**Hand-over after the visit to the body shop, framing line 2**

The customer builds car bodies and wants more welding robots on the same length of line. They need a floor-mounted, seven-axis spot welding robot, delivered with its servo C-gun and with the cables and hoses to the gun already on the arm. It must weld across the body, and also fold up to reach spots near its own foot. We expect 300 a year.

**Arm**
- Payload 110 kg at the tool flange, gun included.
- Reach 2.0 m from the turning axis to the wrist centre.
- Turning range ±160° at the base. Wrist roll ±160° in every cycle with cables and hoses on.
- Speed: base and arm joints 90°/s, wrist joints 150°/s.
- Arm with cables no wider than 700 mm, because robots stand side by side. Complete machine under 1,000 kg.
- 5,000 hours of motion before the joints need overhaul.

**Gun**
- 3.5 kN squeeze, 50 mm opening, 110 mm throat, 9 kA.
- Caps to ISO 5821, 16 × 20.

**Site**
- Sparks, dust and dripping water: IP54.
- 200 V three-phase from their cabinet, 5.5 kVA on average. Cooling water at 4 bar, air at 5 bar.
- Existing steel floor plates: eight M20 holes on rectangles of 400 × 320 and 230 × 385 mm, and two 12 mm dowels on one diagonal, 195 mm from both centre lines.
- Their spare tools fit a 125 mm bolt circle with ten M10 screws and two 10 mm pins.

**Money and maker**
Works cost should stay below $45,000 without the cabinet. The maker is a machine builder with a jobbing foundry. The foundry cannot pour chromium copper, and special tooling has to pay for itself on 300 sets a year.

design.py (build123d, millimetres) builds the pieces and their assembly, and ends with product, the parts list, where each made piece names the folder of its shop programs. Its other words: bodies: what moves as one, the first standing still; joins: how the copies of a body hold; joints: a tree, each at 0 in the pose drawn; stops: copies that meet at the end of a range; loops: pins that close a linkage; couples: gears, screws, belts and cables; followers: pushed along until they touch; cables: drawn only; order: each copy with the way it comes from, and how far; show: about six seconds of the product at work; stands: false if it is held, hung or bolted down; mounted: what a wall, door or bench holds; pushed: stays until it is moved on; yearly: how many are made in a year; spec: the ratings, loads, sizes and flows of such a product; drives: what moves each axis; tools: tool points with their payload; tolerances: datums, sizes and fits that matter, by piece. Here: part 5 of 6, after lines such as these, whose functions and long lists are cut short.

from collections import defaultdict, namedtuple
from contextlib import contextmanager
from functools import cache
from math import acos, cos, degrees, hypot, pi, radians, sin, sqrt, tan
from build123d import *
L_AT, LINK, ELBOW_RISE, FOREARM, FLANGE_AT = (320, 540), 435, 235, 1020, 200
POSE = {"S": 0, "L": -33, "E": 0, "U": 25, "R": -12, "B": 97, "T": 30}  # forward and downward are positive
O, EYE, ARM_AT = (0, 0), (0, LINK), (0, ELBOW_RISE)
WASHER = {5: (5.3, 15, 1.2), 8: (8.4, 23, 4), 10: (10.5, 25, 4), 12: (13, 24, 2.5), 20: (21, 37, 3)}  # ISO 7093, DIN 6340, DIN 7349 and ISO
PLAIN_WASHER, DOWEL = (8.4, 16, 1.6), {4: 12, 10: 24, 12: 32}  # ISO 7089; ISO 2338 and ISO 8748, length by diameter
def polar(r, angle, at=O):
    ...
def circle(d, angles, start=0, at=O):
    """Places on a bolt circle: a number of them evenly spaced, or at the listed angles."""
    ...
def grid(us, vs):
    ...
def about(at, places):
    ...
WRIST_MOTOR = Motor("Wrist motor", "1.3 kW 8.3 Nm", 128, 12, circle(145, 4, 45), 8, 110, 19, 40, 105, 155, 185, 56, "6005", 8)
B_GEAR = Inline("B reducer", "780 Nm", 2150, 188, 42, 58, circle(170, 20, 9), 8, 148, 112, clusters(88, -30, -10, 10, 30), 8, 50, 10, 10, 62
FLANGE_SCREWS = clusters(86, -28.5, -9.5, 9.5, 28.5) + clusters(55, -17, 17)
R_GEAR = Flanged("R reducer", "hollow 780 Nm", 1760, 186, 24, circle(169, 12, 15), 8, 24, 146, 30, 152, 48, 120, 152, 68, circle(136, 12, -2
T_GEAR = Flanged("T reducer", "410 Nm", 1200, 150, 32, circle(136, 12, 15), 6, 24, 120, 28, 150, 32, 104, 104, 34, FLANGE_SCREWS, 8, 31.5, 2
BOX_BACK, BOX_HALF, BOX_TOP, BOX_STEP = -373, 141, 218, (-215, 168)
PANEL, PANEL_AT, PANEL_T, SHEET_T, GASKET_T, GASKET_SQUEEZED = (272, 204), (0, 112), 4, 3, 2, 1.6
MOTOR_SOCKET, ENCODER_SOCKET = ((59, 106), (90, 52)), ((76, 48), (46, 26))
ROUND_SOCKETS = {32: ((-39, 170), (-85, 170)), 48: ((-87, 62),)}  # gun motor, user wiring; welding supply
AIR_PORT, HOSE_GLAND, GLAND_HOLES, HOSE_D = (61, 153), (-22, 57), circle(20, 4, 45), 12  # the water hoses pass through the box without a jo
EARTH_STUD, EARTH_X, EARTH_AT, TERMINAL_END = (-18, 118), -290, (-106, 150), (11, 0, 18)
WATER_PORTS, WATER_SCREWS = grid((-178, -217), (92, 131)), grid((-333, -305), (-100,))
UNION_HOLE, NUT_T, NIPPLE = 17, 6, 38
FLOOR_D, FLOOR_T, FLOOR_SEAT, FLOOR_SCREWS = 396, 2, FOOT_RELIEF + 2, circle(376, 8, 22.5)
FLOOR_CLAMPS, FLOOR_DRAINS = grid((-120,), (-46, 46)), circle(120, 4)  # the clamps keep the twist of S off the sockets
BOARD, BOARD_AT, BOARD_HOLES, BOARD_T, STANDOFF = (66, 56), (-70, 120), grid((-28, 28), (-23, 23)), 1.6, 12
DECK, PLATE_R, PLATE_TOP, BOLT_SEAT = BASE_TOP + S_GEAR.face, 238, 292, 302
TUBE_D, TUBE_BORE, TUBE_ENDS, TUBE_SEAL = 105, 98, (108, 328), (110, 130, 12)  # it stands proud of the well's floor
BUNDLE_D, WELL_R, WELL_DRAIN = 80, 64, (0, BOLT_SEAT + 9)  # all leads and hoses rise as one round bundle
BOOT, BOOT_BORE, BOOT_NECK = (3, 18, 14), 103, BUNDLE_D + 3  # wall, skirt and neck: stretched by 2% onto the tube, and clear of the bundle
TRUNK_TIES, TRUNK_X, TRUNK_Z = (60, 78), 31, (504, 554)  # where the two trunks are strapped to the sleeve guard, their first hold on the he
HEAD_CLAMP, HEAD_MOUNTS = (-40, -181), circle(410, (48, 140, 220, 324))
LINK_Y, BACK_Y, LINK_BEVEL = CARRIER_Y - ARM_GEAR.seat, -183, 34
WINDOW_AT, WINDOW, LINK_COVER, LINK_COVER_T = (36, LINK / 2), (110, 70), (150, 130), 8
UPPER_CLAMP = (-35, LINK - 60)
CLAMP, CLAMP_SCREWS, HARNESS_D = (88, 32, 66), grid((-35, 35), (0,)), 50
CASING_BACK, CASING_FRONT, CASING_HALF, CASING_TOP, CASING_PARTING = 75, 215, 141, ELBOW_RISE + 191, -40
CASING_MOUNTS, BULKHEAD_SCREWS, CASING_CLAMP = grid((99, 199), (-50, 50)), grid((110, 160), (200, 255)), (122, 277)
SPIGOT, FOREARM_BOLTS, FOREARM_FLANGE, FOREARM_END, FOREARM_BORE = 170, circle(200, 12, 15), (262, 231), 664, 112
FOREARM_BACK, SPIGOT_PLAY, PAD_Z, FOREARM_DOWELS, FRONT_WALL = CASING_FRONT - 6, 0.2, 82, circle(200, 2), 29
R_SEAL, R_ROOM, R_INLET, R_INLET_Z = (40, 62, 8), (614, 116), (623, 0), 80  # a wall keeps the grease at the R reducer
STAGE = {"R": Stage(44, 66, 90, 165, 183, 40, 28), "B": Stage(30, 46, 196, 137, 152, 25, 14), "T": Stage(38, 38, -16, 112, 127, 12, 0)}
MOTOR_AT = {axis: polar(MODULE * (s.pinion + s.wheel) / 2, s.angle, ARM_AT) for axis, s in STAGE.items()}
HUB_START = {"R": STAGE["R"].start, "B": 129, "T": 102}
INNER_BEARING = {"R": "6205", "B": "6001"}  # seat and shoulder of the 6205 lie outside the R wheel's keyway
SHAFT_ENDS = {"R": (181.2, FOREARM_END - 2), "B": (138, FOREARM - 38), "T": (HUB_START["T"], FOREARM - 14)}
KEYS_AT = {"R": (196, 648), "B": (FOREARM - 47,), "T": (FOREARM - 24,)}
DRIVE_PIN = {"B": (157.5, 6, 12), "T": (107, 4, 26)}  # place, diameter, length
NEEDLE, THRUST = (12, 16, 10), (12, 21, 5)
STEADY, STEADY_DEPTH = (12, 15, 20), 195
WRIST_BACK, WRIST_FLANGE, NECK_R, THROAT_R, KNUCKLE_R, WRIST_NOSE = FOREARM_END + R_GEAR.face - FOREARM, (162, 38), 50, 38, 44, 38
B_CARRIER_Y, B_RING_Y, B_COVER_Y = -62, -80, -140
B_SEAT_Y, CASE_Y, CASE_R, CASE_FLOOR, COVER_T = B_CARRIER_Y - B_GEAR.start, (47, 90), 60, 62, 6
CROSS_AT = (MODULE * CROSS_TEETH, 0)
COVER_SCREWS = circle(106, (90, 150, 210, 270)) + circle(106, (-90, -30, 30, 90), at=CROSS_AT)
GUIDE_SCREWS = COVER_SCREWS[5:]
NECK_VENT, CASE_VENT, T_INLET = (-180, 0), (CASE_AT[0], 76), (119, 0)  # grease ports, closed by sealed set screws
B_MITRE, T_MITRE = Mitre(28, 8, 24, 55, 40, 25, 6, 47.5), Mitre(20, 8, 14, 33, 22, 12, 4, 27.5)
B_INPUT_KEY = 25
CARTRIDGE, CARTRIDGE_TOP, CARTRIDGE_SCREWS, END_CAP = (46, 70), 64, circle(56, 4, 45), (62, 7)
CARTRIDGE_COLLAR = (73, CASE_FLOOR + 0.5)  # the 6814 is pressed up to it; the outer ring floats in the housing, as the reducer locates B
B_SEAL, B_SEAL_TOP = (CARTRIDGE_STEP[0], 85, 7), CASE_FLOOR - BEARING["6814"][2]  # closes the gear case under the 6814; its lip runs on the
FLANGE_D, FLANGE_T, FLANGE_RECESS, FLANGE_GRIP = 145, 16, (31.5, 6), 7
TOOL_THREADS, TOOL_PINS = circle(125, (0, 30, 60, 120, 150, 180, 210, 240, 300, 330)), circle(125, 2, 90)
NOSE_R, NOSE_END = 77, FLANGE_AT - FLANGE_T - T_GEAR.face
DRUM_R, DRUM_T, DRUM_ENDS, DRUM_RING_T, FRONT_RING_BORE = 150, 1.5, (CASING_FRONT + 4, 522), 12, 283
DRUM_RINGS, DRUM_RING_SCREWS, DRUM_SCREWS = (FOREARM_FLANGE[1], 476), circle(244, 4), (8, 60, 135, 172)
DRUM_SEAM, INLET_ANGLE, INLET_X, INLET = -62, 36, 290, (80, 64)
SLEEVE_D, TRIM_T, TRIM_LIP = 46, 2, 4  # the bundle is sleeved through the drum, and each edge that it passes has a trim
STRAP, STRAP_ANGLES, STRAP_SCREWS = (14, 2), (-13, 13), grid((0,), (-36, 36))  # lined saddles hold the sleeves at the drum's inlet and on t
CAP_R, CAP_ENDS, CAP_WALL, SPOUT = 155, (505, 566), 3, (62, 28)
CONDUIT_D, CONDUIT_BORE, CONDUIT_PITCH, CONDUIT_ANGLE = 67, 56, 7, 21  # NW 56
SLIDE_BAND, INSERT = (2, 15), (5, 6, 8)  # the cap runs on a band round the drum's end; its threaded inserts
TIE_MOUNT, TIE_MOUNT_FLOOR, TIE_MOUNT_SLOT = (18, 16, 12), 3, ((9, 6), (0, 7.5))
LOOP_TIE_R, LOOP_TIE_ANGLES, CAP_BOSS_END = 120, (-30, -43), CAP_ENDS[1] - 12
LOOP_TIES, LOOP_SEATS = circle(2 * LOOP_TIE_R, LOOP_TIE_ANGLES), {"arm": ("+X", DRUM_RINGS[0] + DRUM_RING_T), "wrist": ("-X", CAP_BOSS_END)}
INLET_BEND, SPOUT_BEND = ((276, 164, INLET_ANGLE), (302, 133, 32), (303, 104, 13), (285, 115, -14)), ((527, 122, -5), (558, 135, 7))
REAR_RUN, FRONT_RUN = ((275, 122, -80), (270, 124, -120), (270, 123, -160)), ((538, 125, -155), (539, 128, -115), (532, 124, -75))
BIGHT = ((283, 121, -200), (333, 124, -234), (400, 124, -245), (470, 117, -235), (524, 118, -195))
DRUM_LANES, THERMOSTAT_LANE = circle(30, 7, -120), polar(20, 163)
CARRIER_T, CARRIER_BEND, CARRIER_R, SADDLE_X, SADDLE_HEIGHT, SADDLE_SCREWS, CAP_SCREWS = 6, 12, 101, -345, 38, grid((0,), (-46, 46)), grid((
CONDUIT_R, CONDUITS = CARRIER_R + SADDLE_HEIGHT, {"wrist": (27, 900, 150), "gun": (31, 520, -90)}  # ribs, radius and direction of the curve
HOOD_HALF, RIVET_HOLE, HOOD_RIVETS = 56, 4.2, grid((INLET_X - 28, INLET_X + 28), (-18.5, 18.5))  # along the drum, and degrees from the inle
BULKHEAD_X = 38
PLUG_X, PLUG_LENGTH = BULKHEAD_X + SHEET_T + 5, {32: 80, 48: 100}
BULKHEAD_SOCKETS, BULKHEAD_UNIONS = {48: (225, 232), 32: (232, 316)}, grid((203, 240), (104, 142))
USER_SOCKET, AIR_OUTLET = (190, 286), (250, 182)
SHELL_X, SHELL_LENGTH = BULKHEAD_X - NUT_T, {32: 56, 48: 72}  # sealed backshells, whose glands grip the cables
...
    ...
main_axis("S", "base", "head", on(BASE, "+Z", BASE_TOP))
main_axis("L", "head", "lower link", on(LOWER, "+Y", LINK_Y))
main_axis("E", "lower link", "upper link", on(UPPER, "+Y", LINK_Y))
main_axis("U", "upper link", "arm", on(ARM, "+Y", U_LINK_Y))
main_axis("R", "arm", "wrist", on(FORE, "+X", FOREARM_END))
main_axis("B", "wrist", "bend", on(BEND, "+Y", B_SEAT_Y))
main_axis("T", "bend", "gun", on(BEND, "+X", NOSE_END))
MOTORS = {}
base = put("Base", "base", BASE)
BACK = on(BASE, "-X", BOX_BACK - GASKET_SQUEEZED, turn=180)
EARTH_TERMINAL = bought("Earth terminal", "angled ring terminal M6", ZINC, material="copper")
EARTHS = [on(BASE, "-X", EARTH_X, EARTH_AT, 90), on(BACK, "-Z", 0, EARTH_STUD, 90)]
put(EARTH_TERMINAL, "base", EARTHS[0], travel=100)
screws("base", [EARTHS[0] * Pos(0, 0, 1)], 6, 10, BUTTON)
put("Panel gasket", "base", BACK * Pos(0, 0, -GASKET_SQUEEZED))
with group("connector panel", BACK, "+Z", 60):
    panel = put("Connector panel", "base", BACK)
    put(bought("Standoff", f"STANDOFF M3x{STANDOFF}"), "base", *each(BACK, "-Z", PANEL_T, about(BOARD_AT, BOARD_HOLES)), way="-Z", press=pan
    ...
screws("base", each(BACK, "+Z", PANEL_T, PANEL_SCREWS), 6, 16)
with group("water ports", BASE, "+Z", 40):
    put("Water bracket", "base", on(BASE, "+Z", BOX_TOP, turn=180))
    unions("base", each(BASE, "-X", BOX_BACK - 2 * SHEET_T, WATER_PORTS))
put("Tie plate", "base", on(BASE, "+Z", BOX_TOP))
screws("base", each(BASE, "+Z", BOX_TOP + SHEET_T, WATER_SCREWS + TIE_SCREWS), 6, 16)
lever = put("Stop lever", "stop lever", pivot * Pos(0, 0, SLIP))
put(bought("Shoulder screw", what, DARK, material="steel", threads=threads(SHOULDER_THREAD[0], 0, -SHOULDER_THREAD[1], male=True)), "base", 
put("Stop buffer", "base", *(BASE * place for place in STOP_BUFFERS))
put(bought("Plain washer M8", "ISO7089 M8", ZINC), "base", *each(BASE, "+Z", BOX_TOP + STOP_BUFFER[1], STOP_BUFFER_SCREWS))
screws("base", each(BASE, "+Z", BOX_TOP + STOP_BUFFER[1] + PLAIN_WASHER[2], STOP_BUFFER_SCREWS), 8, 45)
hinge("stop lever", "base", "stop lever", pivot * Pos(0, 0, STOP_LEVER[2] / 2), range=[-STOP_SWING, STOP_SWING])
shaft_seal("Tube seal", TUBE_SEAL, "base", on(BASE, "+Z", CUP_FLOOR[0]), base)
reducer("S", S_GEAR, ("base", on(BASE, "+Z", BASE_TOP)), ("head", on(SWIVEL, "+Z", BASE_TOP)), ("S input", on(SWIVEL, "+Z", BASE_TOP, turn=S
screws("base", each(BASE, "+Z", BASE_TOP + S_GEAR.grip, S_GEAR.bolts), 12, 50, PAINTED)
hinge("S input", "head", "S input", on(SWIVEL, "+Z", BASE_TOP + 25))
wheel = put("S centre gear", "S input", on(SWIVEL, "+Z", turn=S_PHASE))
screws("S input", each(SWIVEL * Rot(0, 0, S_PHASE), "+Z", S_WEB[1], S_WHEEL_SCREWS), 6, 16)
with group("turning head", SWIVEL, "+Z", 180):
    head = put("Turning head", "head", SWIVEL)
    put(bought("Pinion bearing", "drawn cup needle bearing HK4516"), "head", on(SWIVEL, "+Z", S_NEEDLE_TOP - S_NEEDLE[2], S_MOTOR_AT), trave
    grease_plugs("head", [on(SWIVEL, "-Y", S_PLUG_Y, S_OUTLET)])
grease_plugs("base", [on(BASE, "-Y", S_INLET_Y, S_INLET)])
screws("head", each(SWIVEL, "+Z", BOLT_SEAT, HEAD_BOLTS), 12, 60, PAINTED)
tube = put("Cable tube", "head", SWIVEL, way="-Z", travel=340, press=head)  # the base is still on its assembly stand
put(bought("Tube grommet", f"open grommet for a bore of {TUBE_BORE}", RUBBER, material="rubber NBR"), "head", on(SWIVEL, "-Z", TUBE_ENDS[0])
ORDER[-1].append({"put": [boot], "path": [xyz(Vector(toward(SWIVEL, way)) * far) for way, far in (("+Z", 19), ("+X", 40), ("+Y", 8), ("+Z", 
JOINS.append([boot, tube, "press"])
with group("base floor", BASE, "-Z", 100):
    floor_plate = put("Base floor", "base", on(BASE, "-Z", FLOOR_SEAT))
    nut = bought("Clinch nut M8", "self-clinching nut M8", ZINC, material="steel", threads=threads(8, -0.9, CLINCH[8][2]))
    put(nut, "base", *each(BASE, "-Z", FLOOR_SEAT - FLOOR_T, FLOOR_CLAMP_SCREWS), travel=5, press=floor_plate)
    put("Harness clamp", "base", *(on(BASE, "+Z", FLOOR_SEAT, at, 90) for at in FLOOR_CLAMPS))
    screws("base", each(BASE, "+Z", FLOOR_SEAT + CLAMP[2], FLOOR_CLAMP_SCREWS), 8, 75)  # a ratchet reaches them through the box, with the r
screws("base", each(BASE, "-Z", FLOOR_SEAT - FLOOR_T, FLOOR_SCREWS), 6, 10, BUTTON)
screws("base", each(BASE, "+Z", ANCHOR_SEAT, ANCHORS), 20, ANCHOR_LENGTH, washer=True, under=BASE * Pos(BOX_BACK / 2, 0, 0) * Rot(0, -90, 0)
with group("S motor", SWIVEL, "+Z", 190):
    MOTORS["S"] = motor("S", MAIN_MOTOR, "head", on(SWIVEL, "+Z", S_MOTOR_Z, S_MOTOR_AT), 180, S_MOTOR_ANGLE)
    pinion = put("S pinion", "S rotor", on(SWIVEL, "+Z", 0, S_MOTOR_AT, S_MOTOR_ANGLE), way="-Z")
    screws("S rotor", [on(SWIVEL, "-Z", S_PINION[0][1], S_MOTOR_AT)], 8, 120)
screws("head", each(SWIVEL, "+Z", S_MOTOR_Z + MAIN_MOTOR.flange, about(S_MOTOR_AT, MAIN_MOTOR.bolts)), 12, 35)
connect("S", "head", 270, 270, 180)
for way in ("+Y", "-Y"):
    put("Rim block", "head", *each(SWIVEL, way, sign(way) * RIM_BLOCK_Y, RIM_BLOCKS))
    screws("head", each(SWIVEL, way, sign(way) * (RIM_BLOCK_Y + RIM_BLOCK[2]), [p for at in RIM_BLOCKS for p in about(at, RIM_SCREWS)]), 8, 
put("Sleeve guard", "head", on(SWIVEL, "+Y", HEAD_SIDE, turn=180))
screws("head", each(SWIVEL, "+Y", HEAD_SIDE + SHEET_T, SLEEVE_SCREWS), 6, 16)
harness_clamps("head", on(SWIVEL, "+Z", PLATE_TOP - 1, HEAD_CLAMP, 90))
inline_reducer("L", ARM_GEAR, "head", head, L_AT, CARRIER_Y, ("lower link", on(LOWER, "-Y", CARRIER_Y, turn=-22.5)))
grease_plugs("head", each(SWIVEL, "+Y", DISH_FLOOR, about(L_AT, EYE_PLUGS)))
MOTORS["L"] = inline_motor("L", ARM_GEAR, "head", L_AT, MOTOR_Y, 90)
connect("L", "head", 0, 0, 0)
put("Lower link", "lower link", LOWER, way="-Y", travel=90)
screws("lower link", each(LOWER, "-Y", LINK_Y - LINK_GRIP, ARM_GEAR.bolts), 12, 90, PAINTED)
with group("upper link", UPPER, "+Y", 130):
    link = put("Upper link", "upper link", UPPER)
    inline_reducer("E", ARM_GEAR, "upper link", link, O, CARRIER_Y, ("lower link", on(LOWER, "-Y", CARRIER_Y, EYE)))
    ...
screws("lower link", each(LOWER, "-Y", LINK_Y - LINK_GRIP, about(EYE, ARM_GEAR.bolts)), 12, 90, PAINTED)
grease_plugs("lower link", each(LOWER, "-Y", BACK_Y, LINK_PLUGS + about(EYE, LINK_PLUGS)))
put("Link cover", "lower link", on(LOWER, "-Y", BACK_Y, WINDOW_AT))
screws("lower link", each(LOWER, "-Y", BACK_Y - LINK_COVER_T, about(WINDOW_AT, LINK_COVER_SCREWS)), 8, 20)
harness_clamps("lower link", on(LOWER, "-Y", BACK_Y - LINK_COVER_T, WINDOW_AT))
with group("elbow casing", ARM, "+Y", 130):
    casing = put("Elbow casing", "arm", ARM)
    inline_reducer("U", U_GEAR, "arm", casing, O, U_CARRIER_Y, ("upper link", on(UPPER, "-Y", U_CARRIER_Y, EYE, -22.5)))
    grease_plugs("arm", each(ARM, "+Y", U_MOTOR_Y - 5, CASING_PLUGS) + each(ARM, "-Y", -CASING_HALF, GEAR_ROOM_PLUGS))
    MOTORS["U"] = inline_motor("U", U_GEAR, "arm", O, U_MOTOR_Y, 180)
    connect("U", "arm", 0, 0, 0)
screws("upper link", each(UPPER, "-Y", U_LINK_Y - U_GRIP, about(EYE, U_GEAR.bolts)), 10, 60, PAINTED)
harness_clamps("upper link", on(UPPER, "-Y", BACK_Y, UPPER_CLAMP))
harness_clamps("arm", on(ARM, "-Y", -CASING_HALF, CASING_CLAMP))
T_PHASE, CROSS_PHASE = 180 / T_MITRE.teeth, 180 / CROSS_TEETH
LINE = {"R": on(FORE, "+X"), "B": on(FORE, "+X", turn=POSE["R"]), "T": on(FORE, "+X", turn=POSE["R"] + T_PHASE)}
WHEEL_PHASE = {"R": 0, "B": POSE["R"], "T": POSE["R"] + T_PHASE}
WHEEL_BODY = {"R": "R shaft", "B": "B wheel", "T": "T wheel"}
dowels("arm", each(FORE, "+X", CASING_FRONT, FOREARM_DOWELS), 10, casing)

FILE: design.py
with group("forearm", FORE, "+X", 130):
    forearm = put("Forearm", "arm", FORE)
    with group("R shaft", FORE, "-X", 470):
        shaft = put("R shaft", "R shaft", LINE["R"])
        circlip("R shaft", on(FORE, "+X", CLIP_AT["R"]), STAGE["R"].shaft)
        seat(bearing("6008", on(FORE, "+X", FOREARM_BACK), "arm", "R shaft", "-Z", 60), forearm, shaft)
        parallel_key("R shaft", LINE["R"] * Pos(0, 0, KEYS_AT["R"][0]), STAGE["R"].shaft, shaft)
        wheel = put("R wheel", "R shaft", LINE["R"], way="-Z", press=shaft)
        seat(bearing(INNER_BEARING["R"], on(FORE, "+X", HUB_START["R"]), "R shaft", "B shaft", "-Z"), wheel, "B shaft-1")
    shaft_seal("R shaft seal", R_SEAL, "arm", on(FORE, "+X", R_ROOM[0] - R_SEAL[2]), forearm)
    parallel_key("R shaft", LINE["R"] * Pos(0, 0, KEYS_AT["R"][1]), STAGE["R"].shaft, shaft)
    reducer("R", R_GEAR, ("arm", on(FORE, "+X", FOREARM_END)), ("wrist", on(WRIST, "+X", FOREARM_END - FOREARM)), ("R shaft", on(FORE, "+X", FOREARM_END)))
    screws("arm", each(FORE, "+X", FOREARM_END + R_GEAR.grip, R_GEAR.bolts), 8, 40, PAINTED)
    grease_plugs("arm", [on(FORE, "+Z", R_INLET_Z, R_INLET)])
    wrist = put("Wrist body", "wrist", WRIST, way="+X")
    screws("wrist", each(WRIST, "+X", WRIST_SEAT, R_GEAR.posts[4:]), 8, 55, PAINTED, under=FORE)
    with group("B shaft", FORE, "+X", 930):
        shaft = put("B shaft", "B shaft", LINE["B"])
        bought("Steady bush", "sintered bronze bush 12 x 15 x 20", "bronze", material="sintered bronze")
        for bore in STEADY_SEATS:
            put("Steady bush", "B shaft", on(LINE["B"], bore.way, bore.level - sign(bore.way) * bore.depth), travel=bore.depth + 10, glue=shaft)
        put(bought("Needle bearing", "drawn cup needle bearing HK1210"), "B shaft", on(FORE, "+X", SHAFT_ENDS["B"][1] - NEEDLE[2]), press=shaft)
        circlip("B shaft", on(FORE, "-X", CLIP_AT["B"]), STAGE["B"].shaft)
        seat(bearing("6205", on(WRIST, "-X", -B_MITRE.back), "wrist", "B shaft", "-Z", 50), wrist, shaft)
        b_mitre = keyed_mitre("B shaft mitre", B_MITRE, "B shaft", on(WRIST, "-X"), LINE["B"] * Pos(0, 0, *KEYS_AT["B"]), shaft)
    with group("B wheel", FORE, "-X", 40):
        wheel = put("B wheel", "B wheel", LINE["B"])
        seat(bearing(INNER_BEARING["B"], on(FORE, "+X", HUB_START["B"]), "B wheel", "T shaft", "-Z"), wheel, "T shaft-1")
    x, d, length = DRIVE_PIN["B"]
    cross_pins("B wheel", [on(LINE["B"], way, sign(way) * STEADY[1] / 2, (0, x)) for way in ("+X", "-X")], d, length, wheel)
    with group("T shaft", FORE, "+X", 960):
        shaft = put("T shaft", "T shaft", LINE["T"])
        put(bought("Thrust bearing", "thrust ball bearing F12-21M"), "T shaft", on(FORE, "+X", SHAFT_ENDS["B"][1]), press=shaft)
        t_mitre = keyed_mitre("T mitre", T_MITRE, "T shaft", on(WRIST, "-X", turn=-T_PHASE), LINE["T"] * Pos(0, 0, *KEYS_AT["T"]), shaft)
    shim("T shaft", on(FORE, "-X", HUB_START["B"]), STAGE["T"].shaft)
    wheel = put("T wheel", "T wheel", LINE["T"], way="-Z")
    x, d, length = DRIVE_PIN["T"]
    cross_pins("T wheel", [on(LINE["T"], "+X", -length / 2, (0, x))], d, length, wheel)
    put(bought("End cap", "sealing end cap 62 x 7", RUBBER, material="steel", grams=30), "wrist", on(WRIST, "+X", WRIST_NOSE - END_CAP[1] - 1), press=wrist)
screws("arm", each(FORE, "+X", FOREARM_FLANGE[1], FOREARM_BOLTS), 10, 40, washer=True, under=FORE)
hinge("R shaft", "arm", "R shaft", on(FORE, "+X", FOREARM_BACK + 7))
for axis, (x, _, _) in DRIVE_PIN.items():  # wheel and shaft are pressed and pinned as one, but mesh in two links, so they are listed as two bodies
    hinge(f"{axis} shaft", "wrist", f"{axis} shaft", on(WRIST, "+X", -62 if axis == "B" else -40))
    hinge(f"{axis} wheel", "arm", f"{axis} wheel", on(FORE, "+X", x))
    pin = on(LINE[axis], "+X", 0.42 * STAGE[axis].shaft, (0, x))
    LOOPS.append({"between": [f"{axis} shaft", f"{axis} wheel"], "at": xyz(pin.position), "axis": toward(pin)})
for (axis, s), plugs in zip(STAGE.items(), (0, 180, 0)):
    phase = s.angle + 180 + (180 + (s.angle - WHEEL_PHASE[axis]) * s.wheel) / s.pinion
    with group(f"{axis} motor", ARM, "-X", 130):
        MOTORS[axis] = motor(axis, WRIST_MOTOR, "arm", on(ARM, "-X", CASING_BACK, MOTOR_AT[axis]), plugs, -phase)
        pinion = put(f"{axis} pinion", f"{axis} rotor", on(ARM, "+X", 0, MOTOR_AT[axis], phase))
        screws(f"{axis} rotor", [on(ARM, "+X", PINION_SEAT, MOTOR_AT[axis])], 8, 25, washer=True)
    screws("arm", each(ARM, "-X", CASING_BACK - WRIST_MOTOR.flange, about(MOTOR_AT[axis], WRIST_MOTOR.bolts)), 8, 25)
    connect(axis, "arm", 180 - plugs, 180 - plugs, 90)
    couple(f"{axis} rotor", WHEEL_BODY[axis], s.wheel / s.pinion, pinion, f"{axis} wheel-1")

# ---------------------------------------------------------------- assembly: harness drum
CONDUIT = WRIST * Rot(CONDUIT_ANGLE, 0, 0)
TAIL = on(GUN, "+Z", BRACKET_FOOT, turn=180)
SADDLES = {"wrist": on(CONDUIT, "+Y", CARRIER_R, (SADDLE_X, 0)), "gun": TAIL * TAIL_SEAT * Rot(0, 0, 180)}
LOOP_FRAMES = {"arm": FORE, "wrist": CONDUIT * Pos(-FOREARM, 0, 0)}
LOOP_MOUNTS = {body: [on(LOOP_FRAMES[body] * Rot(a, 0, 0), way, x, (LOOP_TIE_R, 0), 90) for a in LOOP_TIE_ANGLES] for body, (way, x) in LOOP_SEATS.items()}
put("Rear drum ring", "arm", on(FORE, "+X", DRUM_RINGS[0]), travel=860)
screws("arm", each(FORE, "+X", DRUM_RINGS[0] + DRUM_RING_T, DRUM_RING_SCREWS), 6, 25)
tie_mounts("arm")
with group("drum", FORE, "+X", 870):
    put("Drum top", "arm", FORE * Rot(DRUM_SEAM, 0, 0))
    put(bought("Inlet grommet", "open grommet for a window of {} x {}".format(*INLET), RUBBER, material="rubber CR"), "arm", FORE * Rot(INLET_ANGLE, 0, 0), way="+Y", snap="Drum top-1")
    put("Inlet hood", "arm", FORE * Rot(INLET_ANGLE, 0, 0), way="+Y")
    put(bought("Rivet", "RIVET 4x4.5", BLACK, material="aluminium"), "arm", *(FORE * on_drum(x, INLET_ANGLE + a, DRUM_R + CAP_WALL) for x, a in HOOD_RIVETS), travel=70)
    put("Front drum ring", "arm", on(FORE, "+X", DRUM_RINGS[1]))
    trim = copy_of(bought("Ring trim", "edge trim for 12 mm plate, cut to length", RUBBER, material="rubber CR"), "arm", on(FORE, "+X", DRUM_RINGS[1]))
    ORDER[-1].append({"put": [trim], "in_place": "wound"})  # a strip, laid round the ring's bore
    put("Drum bottom", "arm", FORE * Rot(DRUM_SEAM + 180, 0, 0))
    screws("arm", [FORE * on_drum(DRUM_RINGS[1] + DRUM_RING_T / 2, a) for a in DRUM_RING_ANGLES], 5, 8, BUTTON)
EARTHS.append(FORE * on_drum(STRAP_X, DRUM_RING_ANGLES[1]) * Rot(0, 0, 180))
put(EARTH_TERMINAL, "arm", EARTHS[-1])
screws("arm", [FORE * on_drum(STRAP_X, a, DRUM_R + (k == 1)) for k, a in enumerate(DRUM_RING_ANGLES)], 5, 12, BUTTON)
put(bought("Inlet saddle", f"lined two-hole saddle {SLEEVE_D}", BLACK, material="steel"), "arm", FORE * Rot(INLET_ANGLE, 0, 0) * Pos(STRAP_X, 0, 0), way="+Y")
screws("arm", [FORE * on_drum(STRAP_X, INLET_ANGLE + a, DRUM_R + STRAP[1]) for a in STRAP_ANGLES], 5, 12, BUTTON)
band = bought("Slide band", "self-adhesive nylon edge strip, J section {} x {}".format(*SLIDE_BAND), WHITE, material="PA6")
put(band, "arm", on(FORE, "+X", DRUM_ENDS[1] - SLIDE_BAND[1]), travel=600, glue="Drum top-1")
with group("drum cap", CONDUIT, "+X", 600):
    cap = put("Drum cap", "wrist", LOOP_FRAMES["wrist"])
    put(bought("Insert M5", f"INSERT M5x{INSERT[2]}", "brass"), "wrist", *each(CONDUIT, "+X", CAP_ENDS[1] - FOREARM, CAP_SCREWS), travel=12, press=cap)
    put("Insert M5", "wrist", *LOOP_MOUNTS["wrist"], press=cap)
    tie_mounts("wrist")
with group("conduit carrier", CONDUIT, "+X", 50):
    clinch_nuts("wrist", SADDLES["wrist"], put("Conduit carrier", "wrist", on(CONDUIT, "+X", WRIST_SEAT)))
ORDER[-1][-1] = {"put": ["@conduit carrier"], "path": [xyz(Vector(toward(CONDUIT, way)) * far) for way, far in (("+X", 50), ("+Y", 150))]}
screws("wrist", each(CONDUIT, "+X", CAP_ENDS[1] - FOREARM + CARRIER_T, CAP_SCREWS), 5, 16, BUTTON)
put(bought("Hose clip", "stainless hose clip 62 mm", "stainless steel"), "wrist", on(CONDUIT, "+X", CAP_ENDS[1] - FOREARM + 10, (CONDUIT_R, 0)), clamp=cap)
screws("wrist", each(WRIST, "+X", WRIST_SEAT + CARRIER_T, R_GEAR.posts[:4]), 8, 60, PAINTED, under=FORE)

# ---------------------------------------------------------------- assembly: B and T axes
def cross_shaft(name, body, place, phase, mitre_body):
    """A cross gear in its cartridge, with a mitre gear pinned on. While the gear is pressed in, a tube through the empty lower seat
    backs the upper bearing's inner ring; the lower bearing follows, under a ram that bears on both its rings."""
    shaft = place * Rot(0, 0, phase)
    with group(name, place, "+Z", 90):
        cartridge = put("Bearing cartridge", body, place)
        if body == "wrist":  # this cartridge is also the journal of B
            _, inner = bearing("6814", on(place, "-Z", CARTRIDGE_COLLAR[1]), "bend", body)
            JOINS.append([inner, cartridge, "press"])
        upper = bearing("6001", on(place, "-Z", CARTRIDGE_TOP), body, name, "-Z")
        gear = put("Cross gear", name, shaft)
        lower = bearing("6001", on(place, "+Z", T_MITRE.back), body, name, "-Z")
        bevel = put(mitre("Pinned mitre", T_MITRE, 12, "pin hole"), mitre_body, shaft, way="-Z")
        cross_pins(mitre_body, [on(shaft, "+X", -T_MITRE.hub / 2 + 1, (0, CROSS_PIN))], 4, T_MITRE.hub - 2, bevel)
    for rings in (upper, lower):
        seat(rings, cartridge, gear)
    screws(body, each(place, "+Z", CARTRIDGE_SEAT, CARTRIDGE_SCREWS), 5, 20)
    hinge(name, "bend", name, place * Pos(0, 0, CARTRIDGE_TOP - 4))
    return gear, bevel


housing = put("Bend housing", "bend", BEND, way="+X", travel=190)
B_PHASE = 180 / B_MITRE.teeth
carrier_pins("wrist", each(WRIST, "-Y", B_CARRIER_Y, carrier_dowels(B_GEAR)), B_GEAR.dowel, wrist)
with group("B reducer", WRIST, "-Y", 100):
    stub = on(WRIST, "-Y", B_CARRIER_Y, turn=B_PHASE)
    shaft = reducer("B", B_GEAR, ("bend", on(BEND, "-Y", B_CARRIER_Y, turn=90)), ("wrist", on(WRIST, "-Y", B_CARRIER_Y)), ("B input", stub))
    shim("B input", on(WRIST, "+Y", -B_MITRE.back), 12)
    parallel_key("B input", stub * Pos(0, 0, sum(input_end(B_GEAR)) / 2), 12, shaft, B_INPUT_KEY)
    bevel = put(mitre("B input mitre", B_MITRE, 12, "keyway"), "B input", on(WRIST, "-Y", turn=B_PHASE), way="-Z")
    screws("B input", [on(WRIST, "+Y", -B_MITRE.front)], 5, 10, washer=True)
hinge("B input", "wrist", "B input", on(WRIST, "+Y", B_CARRIER_Y - 25))
couple("B shaft", "B input", -1, b_mitre, bevel)
screws("wrist", each(WRIST, "-Y", B_CARRIER_Y - B_GEAR.grip, B_GEAR.posts), 8, B_GEAR.grip + B_GEAR.reach)
put("Bend cover", "bend", on(BEND, "-Y", B_CARRIER_Y - B_GEAR.seat))
screws("bend", each(BEND, "-Y", B_CARRIER_Y - B_GEAR.seat - B_COVER_RIM, B_GEAR.bolts), 8, 40, PAINTED)
grease_plugs("bend", [on(BEND, "-Y", B_COVER_Y)])
shaft_seal("B support seal", B_SEAL, "bend", on(BEND, "+Y", B_SEAL_TOP - B_SEAL[2]), housing)
first = cross_shaft("first cross gear", "wrist", on(WRIST, "+Y"), 0, "cross mitre")
SECOND_PHASE = (POSE["B"] + CROSS_PHASE) % (2 * CROSS_PHASE) - 2 * CROSS_PHASE
second = cross_shaft("second cross gear", "bend", on(BEND, "+Y", 0, CROSS_AT), SECOND_PHASE, "second cross gear")
with group("T reducer", BEND, "+X", 70):
    stub = on(BEND, "+X", NOSE_END, turn=T_PHASE - SECOND_PHASE)
    shaft = reducer("T", T_GEAR, ("bend", on(BEND, "+X", NOSE_END)), ("gun", on(GUN, "-Z", FLANGE_AT - NOSE_END)), ("T input", stub))
    bevel = keyed_mitre("T mitre", T_MITRE, "T input", on(BEND, "+X", CROSS_AT[0], turn=T_PHASE - SECOND_PHASE), stub * Pos(0, 0, sum(input_end(T_GEAR)) / 2), shaft)
    screws("T input", [on(BEND, "-X", CROSS_AT[0] + T_MITRE.front)], 5, 10, washer=True)
screws("bend", each(BEND, "+X", NOSE_END + T_GEAR.grip, T_GEAR.bolts), 6, 35, PAINTED)
hinge("T input", "bend", "T input", on(BEND, "+X", NOSE_END + 25))
hinge("cross mitre", "wrist", "cross mitre", on(WRIST, "+Y", CROSS_PIN))  # pinned as one with the first cross gear, and listed as a body of its own
LOOPS.insert(0, {"between": ["first cross gear", "cross mitre"], "at": xyz(on(WRIST, "+Y", CROSS_PIN, (5, 0)).position), "axis": toward(WRIST, "+X")})
couple("second cross gear", "T input", -1, second[1], bevel)
couple("first cross gear", "second cross gear", -1, first[0], second[0])
couple("T shaft", "cross mitre", 1, t_mitre, first[1])
set_screws("wrist", [on(WRIST, "-Y", 1 - NECK_R, NECK_VENT)], 6)
set_screws("bend", [on(BEND, way, sign(way) * (CASE_R - 1), CASE_VENT) for way in ("+Z", "-Z")] + [on(BEND, "+Z", NOSE_R - 0.5, T_INLET)], 6)
put("Gear cover", "bend", on(BEND, "+Y", CASE_Y[1]))
screws("bend", each(BEND, "+Y", GUIDE_Y, COVER_SCREWS[:5]), 5, 16, BUTTON)
put("Wrist guide", "bend", BEND, way="+Y")
screws("bend", each(BEND, "+Y", GUIDE_SEAT, GUIDE_SCREWS), 5, 20, BUTTON)
with group("tool flange", GUN, "-Z", 60):  # its dowels are pressed in on the bench, not against the T reducer's bearings
    flange = put("Tool flange", "gun", on(GUN, "-Z"))
    dowels("gun", each(GUN, "-Z", 0, TOOL_PINS), 10, flange)
screws("gun", each(on(GUN, "-Z"), "+Z", FLANGE_GRIP - FLANGE_T, FLANGE_SCREWS), 8, 20)

# ---------------------------------------------------------------- assembly: gun
CONDUIT_CLAMP = bought("Conduit clamp", "conduit clamp NW 56", "aluminium", material="aluminium")
with group("gun bracket", GUN, "-Z", 40):
    foot = put("Bracket foot", "gun", on(GUN, "-Z", BRACKET_FOOT))
    put("Bracket web", "gun", on(GUN, "-Y", WEB_Y + THIN_PLATE), on(GUN, "-Y", -WEB_Y), way="+Y", weld=foot)
    top = put("Bracket top", "gun", on(GUN, "+Z", -BRACKET_T))
    JOINS += [[top, f"Bracket web-{k}", "weld"] for k in (1, 2)]
    with group("conduit tail", TAIL, "+X", 60):
        clinch_nuts("gun", SADDLES["gun"], put("Conduit tail", "gun", TAIL))
    screws("gun", each(GUN, "+Z", BRACKET_FOOT + CARRIER_T, TAIL_SCREWS), 8, 20, BUTTON)
screws("gun", each(GUN, "-Z", -BRACKET_T, TOOL_THREADS), 10, 35)
dowels("gun", each(GUN, "-Z", YOKE_Z, YOKE_PINS), 10, foot)
with group("yoke", GUN, "-Z", 40):
    yoke = put("Yoke plate", "gun", on(GUN, "+Z", HANGER_TOP))
    for side in (GUN, GUN * Rot(0, 0, 180)):
        hanger = put("Hanger", "gun", on(side, "+Y", HANGER_Y, turn=180), way="-Y", weld=yoke)
        put("Hanger rib", "gun", on(side, "+X", -THIN_PLATE / 2), way="+X", weld=hanger)
screws("gun", each(GUN, "-Z", HANGER_TOP, YOKE_SCREWS), 12, 30)
CAP = bought("Electrode cap", "electrode cap ISO 5821 16 x 20, CuCrZr", "copper", material="copper")
SHUNT = {body: on(GUN, way, level, at, 90 * sign(way)) for body, (way, level, at) in SHUNT_SEATS.items()}
for name in ("Upper water tube", "Lower water tube"):
    bought(name, "PTFE tube 6 x 1, cut to length", WHITE, material="PTFE", flexible=True)
with group("gun", GUN, "-Z", 360):
    put("Gun body", "gun", GUN)
    half = TRANSFORMER[2]
    ports = [*threads(12, half, half - 22, TRANSFORMER_BOLTS, "+Y"), *threads(12, -half, 22 - half, TRANSFORMER_BOLTS, "+Y"),
             *threads(10, *TERMINAL_Y, BUS_BOLTS, "+Y"), *threads(10, TRANSFORMER[0], TRANSFORMER[0] + 10, TRANSFORMER_PORTS, "+X"),
             *threads(10, -RECTIFIER_HALF, 10 - RECTIFIER_HALF, RECTIFIER_PORTS, "+Y"), *threads(10, SHUNT_X, SHUNT_X - 21, SHUNT_THREADS, "+X"),
             *threads(SMALL_PLUG - 8, LID_TOP, LID_TOP - 8, [THERMOSTAT_AT])]
    with group("transformer", GUN, "-X", 60):
        what = "MFDC welding transformer 90 kVA 500 V / 9 V with rectifier, water manifold and thermostat"
        put(bought("Transformer", what, "#c9cbcd paint", grams=16000, threads=ports), "gun", GUN)
        shunt_end("gun", SHUNT["gun"])
    for way in ("+Y", "-Y"):
        put("Transformer insulator", "gun", on(GUN, "-Y", sign(way) * (half + INSULATOR_T / 2) + INSULATOR_T / 2), way="-X")
        bush = bought("Collar bush", "flanged insulating bush for M12, 16 x 10, collar 28 x 2", LAMINATE, material="phenolic laminate")
        put(bush, "gun", *each(GUN, way, sign(way) * BODY_HALF, TRANSFORMER_BOLTS), travel=15)
        screws("gun", each(GUN, way, sign(way) * (BODY_HALF + INSULATOR_T), TRANSFORMER_BOLTS), 12, 35, HEX, washer=True)
    with group("fixed arm", GUN, "-Z", 170):
        arm = put("Fixed arm", "gun", GUN)
        put(bought("Insulating bush", "laminate bush 12 x 16 x 40", LAMINATE, material="phenolic laminate"), "gun", *each(GUN, "+Y", -ARM_HALF, ARM_BOLTS))
        put(screw_plug(20, "brass", "brass"), "gun", *(on(GUN, "-Z", level, at) for at, level in GALLERIES.items()), travel=30)
        dowels("gun", [on(GUN, "+X", BARREL_END, (0, BARREL_Z)) * Pos(*ADAPTER_PIN)], 4, arm)
        put("Bus bar", "gun", on(GUN, "-Y", BUS_T / 2), way="+Y")
        put("Plain washer M8", "gun", *each(GUN, "+Z", BUS_FOOT[1], BUS_SCREWS), travel=20)
        screws("gun", each(GUN, "+Z", BUS_FOOT[1] + PLAIN_WASHER[2], BUS_SCREWS), 8, 45)
    put("Arm insulator", "gun", on(GUN, "-Y", ARM_HALF + INSULATOR_T), on(GUN, "-Y", -ARM_HALF), way="-X", travel=100)
    screws("gun", each(GUN, "+Y", FORK_HALF, ARM_BOLTS), 12, 90, washer=True)
    put("Washer M12", "gun", *each(GUN, "-Y", -FORK_HALF, ARM_BOLTS))
    put(bought("Nut M12", "ISO4032 M12", DARK), "gun", *each(GUN, "-Y", -FORK_HALF - WASHER[12][2], ARM_BOLTS))
    screws("gun", each(GUN, "+Y", BUS_T / 2, BUS_BOLTS), 10, 60, washer=True)
    what, centre = "servo gun actuator 200 V 1.5 kW 4 kN, stroke 80, with ball screw, insulated rod, brake and encoder", on(GUN, "+Z", 0, GUN_AT)
    MOTORS["electrode"] = [copy_of(bought("Actuator", what, "aluminium", grams=7500), "gun", centre), copy_of(bought("Actuator rod", what, "chrome", grams=2500), "electrode", centre)]
    step(MOTORS["electrode"], toward(GUN), 260)
    screws("gun", each(centre, "+Z", BODY_TOP + ACTUATOR_FOOT, ACTUATOR_SCREWS), 8, 25)
    with group("moving holder", GUN, "-Z", 60):
        holder = put("Moving holder", "electrode", GUN, clamp=MOTORS["electrode"][1])
        shunt_end("electrode", SHUNT["electrode"])
    screws("electrode", each(GUN, "+Y", 18, HOLDER_CLAMP), 8, 35)
    shank = put("Electrode shank", "electrode", centre, way="-Z", press=holder)
    put("Upper water tube", "electrode", on(GUN, "-Z", SHANK_END, GUN_AT), travel=150, press=holder)
    put(CAP, "electrode", on(GUN, "-Z", SHANK_END, GUN_AT), travel=30, press=shank)
    with group("lower electrode", GUN, "+X", 130):
        adapter = put("Electrode adapter", "gun", on(GUN, "+X", 0, (0, BARREL_Z)), clamp=arm)
        elbow = put("Electrode elbow", "gun", GUN, way="+X", travel=80, press=adapter)  # shrunk in, in a fixture that takes its line from the pin hole
        for name, bore, (start, end, _) in zip(("Adapter O-ring", "Pilot O-ring"), (SEAL_BORE, PILOT_BORE), ADAPTER_GROOVES):
            put(bought(name, f"ORING {bore - 4}x2", RUBBER, material="rubber EPDM"), "gun", on(GUN, "-X", (start + end) / 2, (0, BARREL_Z)), travel=50)
        ORDER[-1].append({"put": [copy_of("Lower water tube", "gun", on(GUN, "+Z", ELBOW_END, GUN_AT))], "in_place": "threaded"})
        JOINS.append(["Lower water tube-1", adapter, "press"])
        put(CAP, "gun", on(GUN, "+Z", ELBOW_END, GUN_AT), press=elbow)
    screws("gun", each(GUN, "+Y", 20, ARM_CLAMP), 8, 40)
for k, way in enumerate(("+Y", "-Y"), 1):
    dowels("gun", each(GUN, way, sign(way) * HANGER_Y, HANGER_PINS), 10, f"Hanger-{k}")
    screws("gun", each(GUN, way, sign(way) * RIB_Y, HANGER_BOLTS), 12, 40, HEX, washer=True)
    put("Dowel keeper", "gun", *each(GUN, way, sign(way) * RIB_Y, HANGER_PINS))
    screws("gun", each(GUN, way, sign(way) * (RIB_Y + SHEET_T), [p for at in HANGER_PINS for p in about(at, KEEPER_SCREWS)]), 5, 10)
put("Rating plate", "gun", on(GUN, "+Y", RIB_Y, RATING_AT))
screws("gun", each(GUN, "+Y", RIB_Y + RATING_T, about(RATING_AT, RATING_SCREWS)), 3, 6, BUTTON)
JOINTS.append({"name": "electrode", "type": "slide", "on": "gun", "moves": "electrode", "at": xyz(on(centre, "+Z", BODY_TOP + 20).position), "axis": toward(GUN, "-Z"), "range": [0, GUN_STROKE]})

# ---------------------------------------------------------------- assembly: welding harness
with group("bulkhead", ARM, "+Y", 40):
    bulkhead = put("Bulkhead", "arm", on(ARM, "+Y", CASING_HALF, turn=180))
    for stud in (on(ARM, "-X", BULKHEAD_X + SHEET_T, REAR_STUD), on(ARM, "+Y", CASING_HALF, SIDE_STUD)):
        put("Earth stud", "arm", stud, way="-Z", press=bulkhead)
        EARTHS.append(stud * Pos(0, 0, SHEET_T))
        put(EARTH_TERMINAL, "arm", EARTHS[-1])
        nylon_nuts("arm", [EARTHS[-1] * Pos(0, 0, 1)], 6)
    unions("arm", each(ARM, "+X", BULKHEAD_X + SHEET_T, (*BULKHEAD_UNIONS, AIR_OUTLET)))
    for d, at in (*BULKHEAD_SOCKETS.items(), (32, USER_SOCKET)):
        round_sockets("arm", [on(ARM, "+X", BULKHEAD_X + SHEET_T, at)], d, live=True)
        shell = bought(f"Backshell {d}", f"sealed backshell M{d} with strain-relief gland, IP67", "yellow zinc steel", material="aluminium", threads=threads(d, 0, 17))
        put(shell, "arm", on(ARM, "-X", SHELL_X, at), travel=20)
screws("arm", each(ARM, "+Y", CASING_HALF + SHEET_T, BULKHEAD_SCREWS), 8, 16)
STAY = on(ARM, "+Z", CASING_TOP, turn=180)
put("Trunk stay", "arm", STAY)
put("Plain washer M8", "arm", *each(ARM, "+Z", CASING_TOP + CARRIER_T, STAY_SCREWS))
screws("arm", each(ARM, "+Z", CASING_TOP + CARRIER_T + PLAIN_WASHER[2], STAY_SCREWS), 8, 20)

put(bought("Trunk saddle", f"lined two-hole saddle {HARNESS_D}", ZINC, material="steel"), "arm", STAY * STAY_SEAT)
screws("arm", each(STAY * STAY_SEAT, "+Z", STRAP[1], STRAP_SCREWS), 5, 10)
post = bought("Guard post", f"hexagon spacer M8 x {GUARD_POST}, male and female", DARK, material="steel", threads=threads(8, 0, -12, male=True) + threads(8, GUARD_POST, GUARD_POST - 16))
put(post, "arm", on(ARM, "+Z", CASING_TOP, GUARD_AT))
put("Hose guard", "arm", on(ARM, "+Z", CASING_TOP + GUARD_POST, GUARD_AT))
screws("arm", [on(ARM, "+Z", CASING_TOP + GUARD_POST + SHEET_T, GUARD_AT)], 8, 16)
for d, at in BULKHEAD_SOCKETS.items():
    put(bought(f"Cable plug {d}", f"keyed circular cable plug M{d} with pins {poles(d)}", "nickel", material="aluminium", threads=threads(d, 0, 16)), "arm", on(ARM, "+X", PLUG_X, at), travel=20)
for name, what in (("Water elbow", "swivel push-in elbow"), ("Water nipple", "straight push-in fitting")):
    bought(name, f"{what} M10 for 12 mm tube, with spatter cover", PLASTIC, material="brass", threads=threads(10, 0, -7, male=True))
ELBOWS = [on(GUN, "+Y", HOLDER_HALF - 2, at, turn) for at, turn in zip(HOLDER_PORTS, (245, 200))]
NIPPLES = each(GUN, "-X", ARM_PORT_X, ARM_PORTS) + each(GUN, "-X", TRANSFORMER[0], TRANSFORMER_PORTS)
SUPPLY = [(on(GUN, "-Y", -RECTIFIER_HALF, source, -90), on(GUN, "-Y", -ARM_HALF, port, 90)) for source, port in zip(RECTIFIER_PORTS, SUPPLY_PORTS)]
put("Water elbow", "electrode", *ELBOWS, travel=9)
put("Water elbow", "gun", *sum(SUPPLY, ()), travel=9)
put("Water nipple", "gun", *NIPPLES, travel=120)
THERMOSTAT = on(GUN, "+Z", LID_TOP, THERMOSTAT_AT, 215)
ORDER[-1].append({"put": [copy_of(f"Elbow plug {SMALL_PLUG}", "gun", THERMOSTAT)], "path": [xyz(Vector(toward(GUN, way)) * far) for way, far in (("+Z", 20), ("-Y", 200))]})
RUNS = {body: on(SADDLES[body], "+X", -24, (0, SADDLE_HEIGHT), turn) for body, (_, _, turn) in CONDUITS.items()}
for body, place in SADDLES.items():
    with group(f"{body} conduit", CONDUIT if body == "wrist" else GUN, "+Y" if body == "wrist" else "-X", 230):
        saddle = put(CONDUIT_CLAMP, body, place)
        put(bought(f"{body.capitalize()} conduit", "corrugated conduit NW 56, polyamide", CHARCOAL, material="PA6"), body, RUNS[body], clamp=saddle)
    put(bought("Screw M6x20", "ISO4762 M6x20", DARK), body, *each(place, "+Z", 11, SADDLE_SCREWS), travel=90)


# ---------------------------------------------------------------- cables and hoses
def via(body, *points):
    return [(body, (FRAME[body] * Pos(*p)).position, None) for p in points]


def leaves(body, place):
    return [(body, place.position, place.z_axis.direction)]


def enters(body, place):
    return [(body, place.position, -place.z_axis.direction)]


def held(body, way, level, at, half=20):
    """A straight run through a clamp or tube."""
    return [stop for k in (-1, 1) for stop in leaves(body, on(FRAME[body], way, level + k * sign(way) * half, at))]


def in_lane(stops, at):
    """The way of a lead that lies beside the middle of a bundle, without twist; at: its place where the bundle starts along the forearm."""
    side, last, lane = FORE.y_axis.direction, FORE.x_axis.direction, []
    for body, spot, way in stops:
        side, last = side - (last + way) * side.dot(way) / (1 + last.dot(way)), way
        lane.append((body, spot + side * at[0] + way.cross(side) * at[1], way))
    return lane


def cable(d, finish, stops):
    spots = [stops[0][1], *(spot for _, spot, _ in stops), stops[-1][1]]
    chords = [(b - a).normalized() if (b - a).length else Vector() for a, b in zip(spots, spots[1:])]
    CABLES.append({"d": d, "finish": finish, "through": [[body, xyz(spot), xyz((a + b).normalized() if way is None else way)] for (body, spot, way), a, b in zip(stops, chords, chords[1:])]})


WELD_LANES = circle(37, 9)  # round the gun motor's cable: three welding cores, user wiring and air in the even places, water in the odd
OUTER_LAYER = dict(zip((*WELD_LANES, O), circle(64, 10)))  # up the S axis these lie round the motor leads


def up_the_tube(lane):
    return held("base", "+Z", TUBE_ENDS[0] + 6, lane, 10) + held("head", "+Z", TUBE_ENDS[1] + BOOT[2], lane, 2)


def from_panel(at, depth, bundle, lane):
    """From the back of a fitting on the panel, over the box's sill, in its own lane through one of the two clamps on the floor, and up the S axis."""
    (u, v), (x, y) = FLOOR_CLAMPS[bundle], lane
    z = FLOOR_SEAT + CLAMP[2] / 2 - x
    return (leaves("base", on(BACK, "-Z", -depth, at)) + via("base", (u - 60, v + y, z + 16)) + held("base", "+X", u, (v + y, z), CLAMP[1] / 2)
            + up_the_tube(OUTER_LAYER[lane] if bundle else lane))


def tie(body, place, width, height, finish=WHITE):
    """A cable tie round a bundle; its strap is drawn as a cord"""
    turn = [(cos(radians(a)), sin(radians(a))) for a in range(0, 361, 60)]
    cable(4, finish, [stop for c, s in turn for stop in leaves(body, place * Location(Plane(((width / 2 + 0.5) * c, (height / 2 + 1) * s), z_dir=(-width * s, height * c, 0))))])


def tied(body, at, way):
    """A place where a tie draws a sleeve together."""
    place = FRAME[body] * Location(Plane(at, z_dir=way))
    tie(body, place, HARNESS_D, HARNESS_D)
    return leaves(body, place)


def up_the_arm(tier):
    """A trunk from the head's clamp to the upper link's, and on to the elbow casing's. Its leads, 16 across at most, lie loose in the sleeve.
    At the shoulder it bends on R175 or more up to 95 degrees of L, and on R105 at the end of the range."""
    out = CLAMP[2] * (tier + 0.5)
    y, z = BACK_Y - LINK_COVER_T - out, PLATE_TOP - 1 + out
    return (held("head", "+X", HEAD_CLAMP[0], (HEAD_CLAMP[1], z)) + via("head", (85, -175 - 35 * tier, z + 32)) + via("lower link", (-30, y - 4, 0))
            + held("lower link", "+Z", WINDOW_AT[1], (WINDOW_AT[0], y)) + via("upper link", (-20, y - 20, 50)) + held("upper link", "+Z", UPPER_CLAMP[1], (UPPER_CLAMP[0], BACK_Y - out)),
            via("arm", (-60, y, 60), (15, y + 22, 165)) + held("arm", "+Z", CASING_CLAMP[1], (CASING_CLAMP[0], -CASING_HALF - out)))


STRAPPED = [held("head", "+Y", sum(TRUNK_TIES) / 2, (TRUNK_X, z), (TRUNK_TIES[1] - TRUNK_TIES[0]) / 2) for z in TRUNK_Z]
MOTOR_LOOP = via("head", (18, 8, 440)) + STRAPPED[0] + via("head", (18, 132, 486), (-12, 170, 437), (-88, 184, 378), (-248, 140, 334), (-350, 30, 322), (-320, -115, 322), (-170, -162, 332))
WELD_LOOP = (via("head", (16, -14, 430), (26, -12, 505)) + STRAPPED[1] + via("head", (-4, 152, 522), (-90, 186, 436)) + tied("head", (-211, 158, 388), (-4, -1.7, -1))
             + via("head", (-323, 84, 378), (-352, -30, 380), (-295, -140, 384), (-180, -182, 388)))
MOTOR_TRUNK = [MOTOR_LOOP + up_the_arm(0)[0], up_the_arm(0)[1] + via("arm", (95, -172, 385), (0, -160, 440), (-90, -160, 425))]
WELD_TRUNK = (WELD_LOOP + sum(up_the_arm(1), []) + via("arm", (105, -195, 430), (3, -60, 528), (-81, 44, 526))
              + [stop for x in (-20, 20) for stop in leaves("arm", on(STAY * STAY_SEAT, "+X", x, (0, HARNESS_D / 2)))] + via("arm", (-252, 152, 466)))
# The leads bear 360 degrees of twist a metre. Nothing grips them for 0.55 m or more, from the floor clamps to the straps on the sleeve guard: 330 degrees a metre
# at the ends of S. They lie greased in one sleeve, which turns freely in grommet and boot, and part into the two trunks at the top of the well.
cable(BUNDLE_D, GREY, up_the_tube(O) + via("head", (16, -2, 435)))
for trunk in (sum(MOTOR_TRUNK, []), WELD_TRUNK):
    cable(HARNESS_D, GREY, trunk)  # flame-resistant sleeves; in them, leads and hoses share a centre line
for y in TRUNK_TIES:
    low, high = (circle(HARNESS_D + 4, angles, at=(TRUNK_X, z)) for z, angles in zip(TRUNK_Z, ((180, 225, 270, 315), (45, 90, 135, 180))))
    behind = grid((TRUNK_X + HARNESS_D / 2 + SHEET_T + 2,), TRUNK_Z)
    cable(4, WHITE, via("head", *((x, y, z) for x, z in (*high, *low, *behind, high[0]))))

BRANCH = {  # the body, and the way from the cable tube to each motor
    "S": ("head", MOTOR_LOOP[:7], [(-300, 70, 372), (-318, 40, 450)]),
    "L": ("head", MOTOR_LOOP[:6], [(-112, 172, 345), (-60, 176, 318), (15, 190, 318), (90, 194, 350), (170, 200, 368)]),
    "E": ("upper link", MOTOR_TRUNK[0][:-2], [(-70, -215, 170), (-160, -140, 205), (-165, 0, 190), (-115, 125, 172)]),
    "U": ("arm", sum(MOTOR_TRUNK, []), [(-220, -110, 395), (-310, 20, 330), (-320, 112, 240), (-240, 125, 170)]),
    "R": ("arm", sum(MOTOR_TRUNK, []), [(-150, -120, 400)]),
    "B": ("arm", sum(MOTOR_TRUNK, []), [(-160, -175, 370), (-160, -190, 290)]),
    "T": ("arm", sum(MOTOR_TRUNK, []), [(-190, -130, 380), (-200, -60, 290)]),
}
# Lanes of the power, brake and encoder leads
LANES = zip(circle(22.8, 4) + circle(36.8, (45, 135, 225)), circle(44, (0, 90, 180, 270, 306, 324, 342)), circle(44, (18, 108, 198, 288, 72, 162, 252)))
for (axis, (body, trunk, points)), lanes in zip(BRANCH.items(), LANES):
    leads = ((10 if axis in STAGE else 16, MOTOR_SOCKET), (5, MOTOR_SOCKET), (6, ENCODER_SOCKET))
    for k, ((d, ((u, v), (w, h))), lane, plug) in enumerate(zip(leads, lanes, SOCKETS[axis])):
        socket = (u - lane[1] * w / 60, v - lane[0] * h / 60)
        beside = via(body, *((x - 9 * k, y + 7 * k, z) for x, y, z in points), *[(-315, 80, 535), (-245, 105, 610)] * (axis == "S" and k == 2))
        cable(d, RUBBER, from_panel(socket, 18, 0, lane) + trunk + beside + enters(body, plug * Pos(0, 0, 22)) + enters(body, plug))
for (x, y, z), pitch in zip(BRANCH["L"][2][2:4], (78, 72)):
    tie("head", SWIVEL * Pos(x, y + 5, z) * Rot(0, pitch, 0), 18, 28)

cable(3, RUBBER, leaves("base", on(BACK, "-Z", PANEL_T - STANDOFF - BOARD_T, BOARD_AT) * Pos(6, -22, 1)) + via("base", (-325, 25, 92), (-322, -45, 60))
      + enters("base", on(BACK, "-Z", -18, ENCODER_SOCKET[0])))  # back-up line, two cores
cable(5, GREEN, leaves("base", on(BACK, "-Z", -18, MOTOR_SOCKET[0]) * Pos(38, -20, 0)) + enters("base", EARTHS[0] * Pos(*TERMINAL_END)))  # earth of the base
cable(6, GREEN, leaves("base", on(BACK, "-Z", -20, ROUND_SOCKETS[48][0])) + via("base", (-318, 50, 92)) + enters("base", EARTHS[1] * Pos(*TERMINAL_END)))  # earth of the panel

# In the drum the bundle runs round along the rear ring, turns in a bight as wide as the drum is long, and comes back inside the cap; the bight rolls along
# at half the wrist's angle. The leads lie loose in a cloth sleeve, each tied at the length of its own lane. Welding programs keep R between -180 and +250 degrees,
# where the bight has its full width; beyond, it narrows to pass its own tied end, and so follows to the ends of the range
REAR_TIES, FRONT_TIES = ([place * Pos(0, 0, TIE_MOUNT[2] + SLEEVE_D / 2) for place in places] for places in LOOP_MOUNTS.values())
INLET_RUN = held("arm", "+X", STRAP_X, polar(DRUM_R + SLEEVE_D / 2, INLET_ANGLE, ARM_AT), STRAP[0] / 2)
SPOUT_RUN = leaves("wrist", on(LOOP_FRAMES["wrist"], "+X", CAP_ENDS[1] + SPOUT[1], (CONDUIT_R, 0))) + leaves("wrist", RUNS["wrist"] * Pos(0, 0, 14))


def through_drum(steps=48):
    """From the inlet saddle to the spout; the half beyond the bight's crown turns with the wrist."""
    bend = lambda points: [FORE * on_drum(x, a, r) for x, r, a in points]
    places = bend(INLET_BEND) + REAR_TIES + bend(REAR_RUN + BIGHT + FRONT_RUN) + FRONT_TIES[::-1] + bend(SPOUT_BEND)
    (_, start, way), (_, end, _) = INLET_RUN[-1], SPOUT_RUN[0]
    path = Spline(start, *(place.position for place in places), end, tangents=(way, way), tangent_scalars=(1, 1))
    return [("arm" if k <= steps / 2 else "wrist", path @ (k / steps), path % (k / steps)) for k in range(1, steps)]


IN_DRUM = INLET_RUN + through_drum()
ENDS = {body: RUNS[body] * along_conduit(ribs, radius) for body, (ribs, radius, _) in CONDUITS.items()}
FREE_RUN = (leaves("wrist", ENDS["wrist"]) + via("wrist", (-85, 138, 58)) + via("bend", (14, 144, 0), (91, 146, 12), (160, 148, 25))
            + via("gun", (5, 128, -22), (80, 78, -58), (62, 10, -74)) + enters("gun", ENDS["gun"]))
TAIL_RUN = enters("gun", RUNS["gun"] * Pos(0, 0, 14)) + via("gun", (-275, 0, -114), (-330, 0, -160))
TAIL_RUN += [stop for x, z, a in ((-318, -216, 130), (-225, -250, 105)) for stop in leaves("gun", GUN * Pos(x, 0, z) * Rot(0, a, 0))]
TO_WRIST, TO_GUN = IN_DRUM + SPOUT_RUN, FREE_RUN + TAIL_RUN
# The ranges are the bare arm's. With this gun and conduit on, the controller's soft limits of T are -135 and +105 degrees (165 back and 75 on from
# where it stands here): the 699 mm of free conduit then need 667 at most, and would be taut at +118.
cable(CONDUIT_D, CHARCOAL, FREE_RUN)  # where the conduit flexes, its ribs are left off
cable(SLEEVE_D, GREY, IN_DRUM + SPOUT_RUN[:1])
cable(HARNESS_D, GREY, SPOUT_RUN)
tie("wrist", RUNS["wrist"] * Pos(0, 0, -18), HARNESS_D, HARNESS_D, PLASTIC)
cable(SLEEVE_D, GREY, TAIL_RUN[:-1])
cable(HARNESS_D - 8, RUBBER, TAIL_RUN[-2:])
for x, z, pitch in ((-310, -222, 123), (-279, -236, 108)):
    tie("gun", GUN * Pos(x, 0, z) * Rot(0, pitch, 0), HARNESS_D - 8, HARNESS_D - 8)

TO_GLAND = TO_GUN[:-1] + via("gun", (-262, 0, -228), (-212, 0, -190), (-160, 0, -170))

FEEDS = [  # welding cores and gun motor: diameter, socket, place in it, lane, and the way on the gun
    *((13, 48, core, lane, in_lane(TO_WRIST, in_drum) + TO_GLAND + enters("gun", on(GUN, "+Z", TRANSFORMER[4] + 44, *about(GLAND_AT, [core]))))
      for core, lane, in_drum in zip(circle(15, 3, 90), WELD_LANES[::2], DRUM_LANES)),
    (14, 32, O, O, TO_WRIST + TO_GUN + via("gun", (-160, -36, -244), (-90, -44, -222), (0, -20, -228)) + enters("gun", on(GUN, "-X", GUN_X - 62, (0, -237)))),
]


def backshell(d, at):
    return on(ARM, "-X", SHELL_X - SHELL_LENGTH[d], at)


def from_plug(d, u, v):
    (y, z), = about((u, v), [BULKHEAD_SOCKETS[d]])
    return leaves("arm", on(ARM, "+X", PLUG_X + PLUG_LENGTH[d], (y, z))) + via("arm", (178 - v, y - 12, z + 22), (190 - v, 172 + u, 322))


for d, shell, (u, v), lane, on_gun in FEEDS:
    source, (y, z) = about((u, v), (ROUND_SOCKETS[shell][0], BULKHEAD_SOCKETS[shell]))
    loop = via("arm", (-272 + v, 168 + u, 380), (-230 + v, 186 + u, z - 10), (-130, y - 12, z - 22))
    cable(d, RUBBER, from_panel(source, 20, 1, lane) + WELD_TRUNK + loop + enters("arm", backshell(shell, (y, z))))
    cable(d, RUBBER, from_plug(shell, u, v) + on_gun)
cable(5, RUBBER, from_plug(32, 0, -8) + in_lane(TO_WRIST, THERMOSTAT_LANE) + TO_GUN + via("gun", (-160, -48, -250))
      + enters("gun", on(THERMOSTAT, "+X", 1.5 * SMALL_PLUG, (0, 1.1 * SMALL_PLUG))))  # thermostat
drum_earth, rear_earth, side_earth = (place * Pos(*TERMINAL_END) for place in EARTHS[2:])
cable(8, GREEN, leaves("arm", backshell(48, BULKHEAD_SOCKETS[48]) * Pos(0, 13, 0)) + via("arm", (-80, 222, 198), (-45, 217, 180)) + enters("arm", rear_earth))  # earth of the bulkhead, 16 mm2
cable(8, GREEN, leaves("arm", side_earth) + enters("arm", drum_earth))  # earth of the drum

for d, finish, source, depth, lane, (y, z), end in ((13, RUBBER, ROUND_SOCKETS[32][1], 20, WELD_LANES[6], USER_SOCKET, backshell(32, USER_SOCKET)),  # user wiring, air
                                                    (HOSE_D, WHITE, AIR_PORT, 22, WELD_LANES[8], AIR_OUTLET, on(ARM, "-X", BULKHEAD_X - 23, AIR_OUTLET))):
    loop = via("arm", (-285, 172, 385), (-236, 180, z + 10), (-110, y - 8, z - 10))
    cable(d, finish, from_panel(source, depth, 1, lane) + WELD_TRUNK + loop + enters("arm", end))

OUTLETS = [place * Pos(0, 0, NIPPLE) for place in NIPPLES]
HOSE_TIES = [ARM * Pos(x, y, z) * Rot(0, pitch, 0) for x, y, z, pitch in ((-294, 188, 365, 180), (-238, 208, 228, 140), (-100, 218, 128, 108), (208, 210, 225, 0))]
for place in HOSE_TIES:
    tie("arm", place, 2.5 * HOSE_D, 2.5 * HOSE_D)
for k, (port, (y, z), finish) in enumerate(zip(WATER_PORTS, BULKHEAD_UNIONS, (WHITE, WHITE, SKY, SKY))):
    a, b = 13 * (k % 2), 13 * (k // 2)
    hole = about(HOSE_GLAND, GLAND_HOLES)[k]
    over_box = (leaves("base", on(BASE, "+X", BOX_BACK + 20, port)) + via("base", (-278 - a, port[0] + b, port[1] + 36), (-262 - a, -176 - b, 214), (-318 - b, -100 - b, 258 - a))
                + via("base", (-380 - b, 2 - b, 268 - a), (-436 + a / 2, 42 - b, 234 - a), (-474 + a, 44 - b, 170), (-468 + a, 32 - b, 90)))
    to_arm = over_box + enters("base", on(BACK, "+Z", PANEL_T + 38, hole)) + from_panel(hole, 12, 1, WELD_LANES[2 * k + 1]) + WELD_TRUNK
    *loop, riser = (stop for place in HOSE_TIES for stop in leaves("arm", place * Pos(6.5 - a, b - 6.5)))
    cable(HOSE_D, finish, to_arm + loop + enters("arm", on(ARM, "-X", BULKHEAD_X - 23, (y, z))))
    rise = via("arm", (186 - a, 212 + b, 135 + a)) + [riser] + via("arm", (202 - a, 174 + b, 306 + b))
    cable(HOSE_D, finish, leaves("arm", on(ARM, "+X", BULKHEAD_X + 59, (y, z))) + rise + in_lane(TO_WRIST, DRUM_LANES[3 + k]) + TO_GUN + enters("gun", OUTLETS[6 + k]))
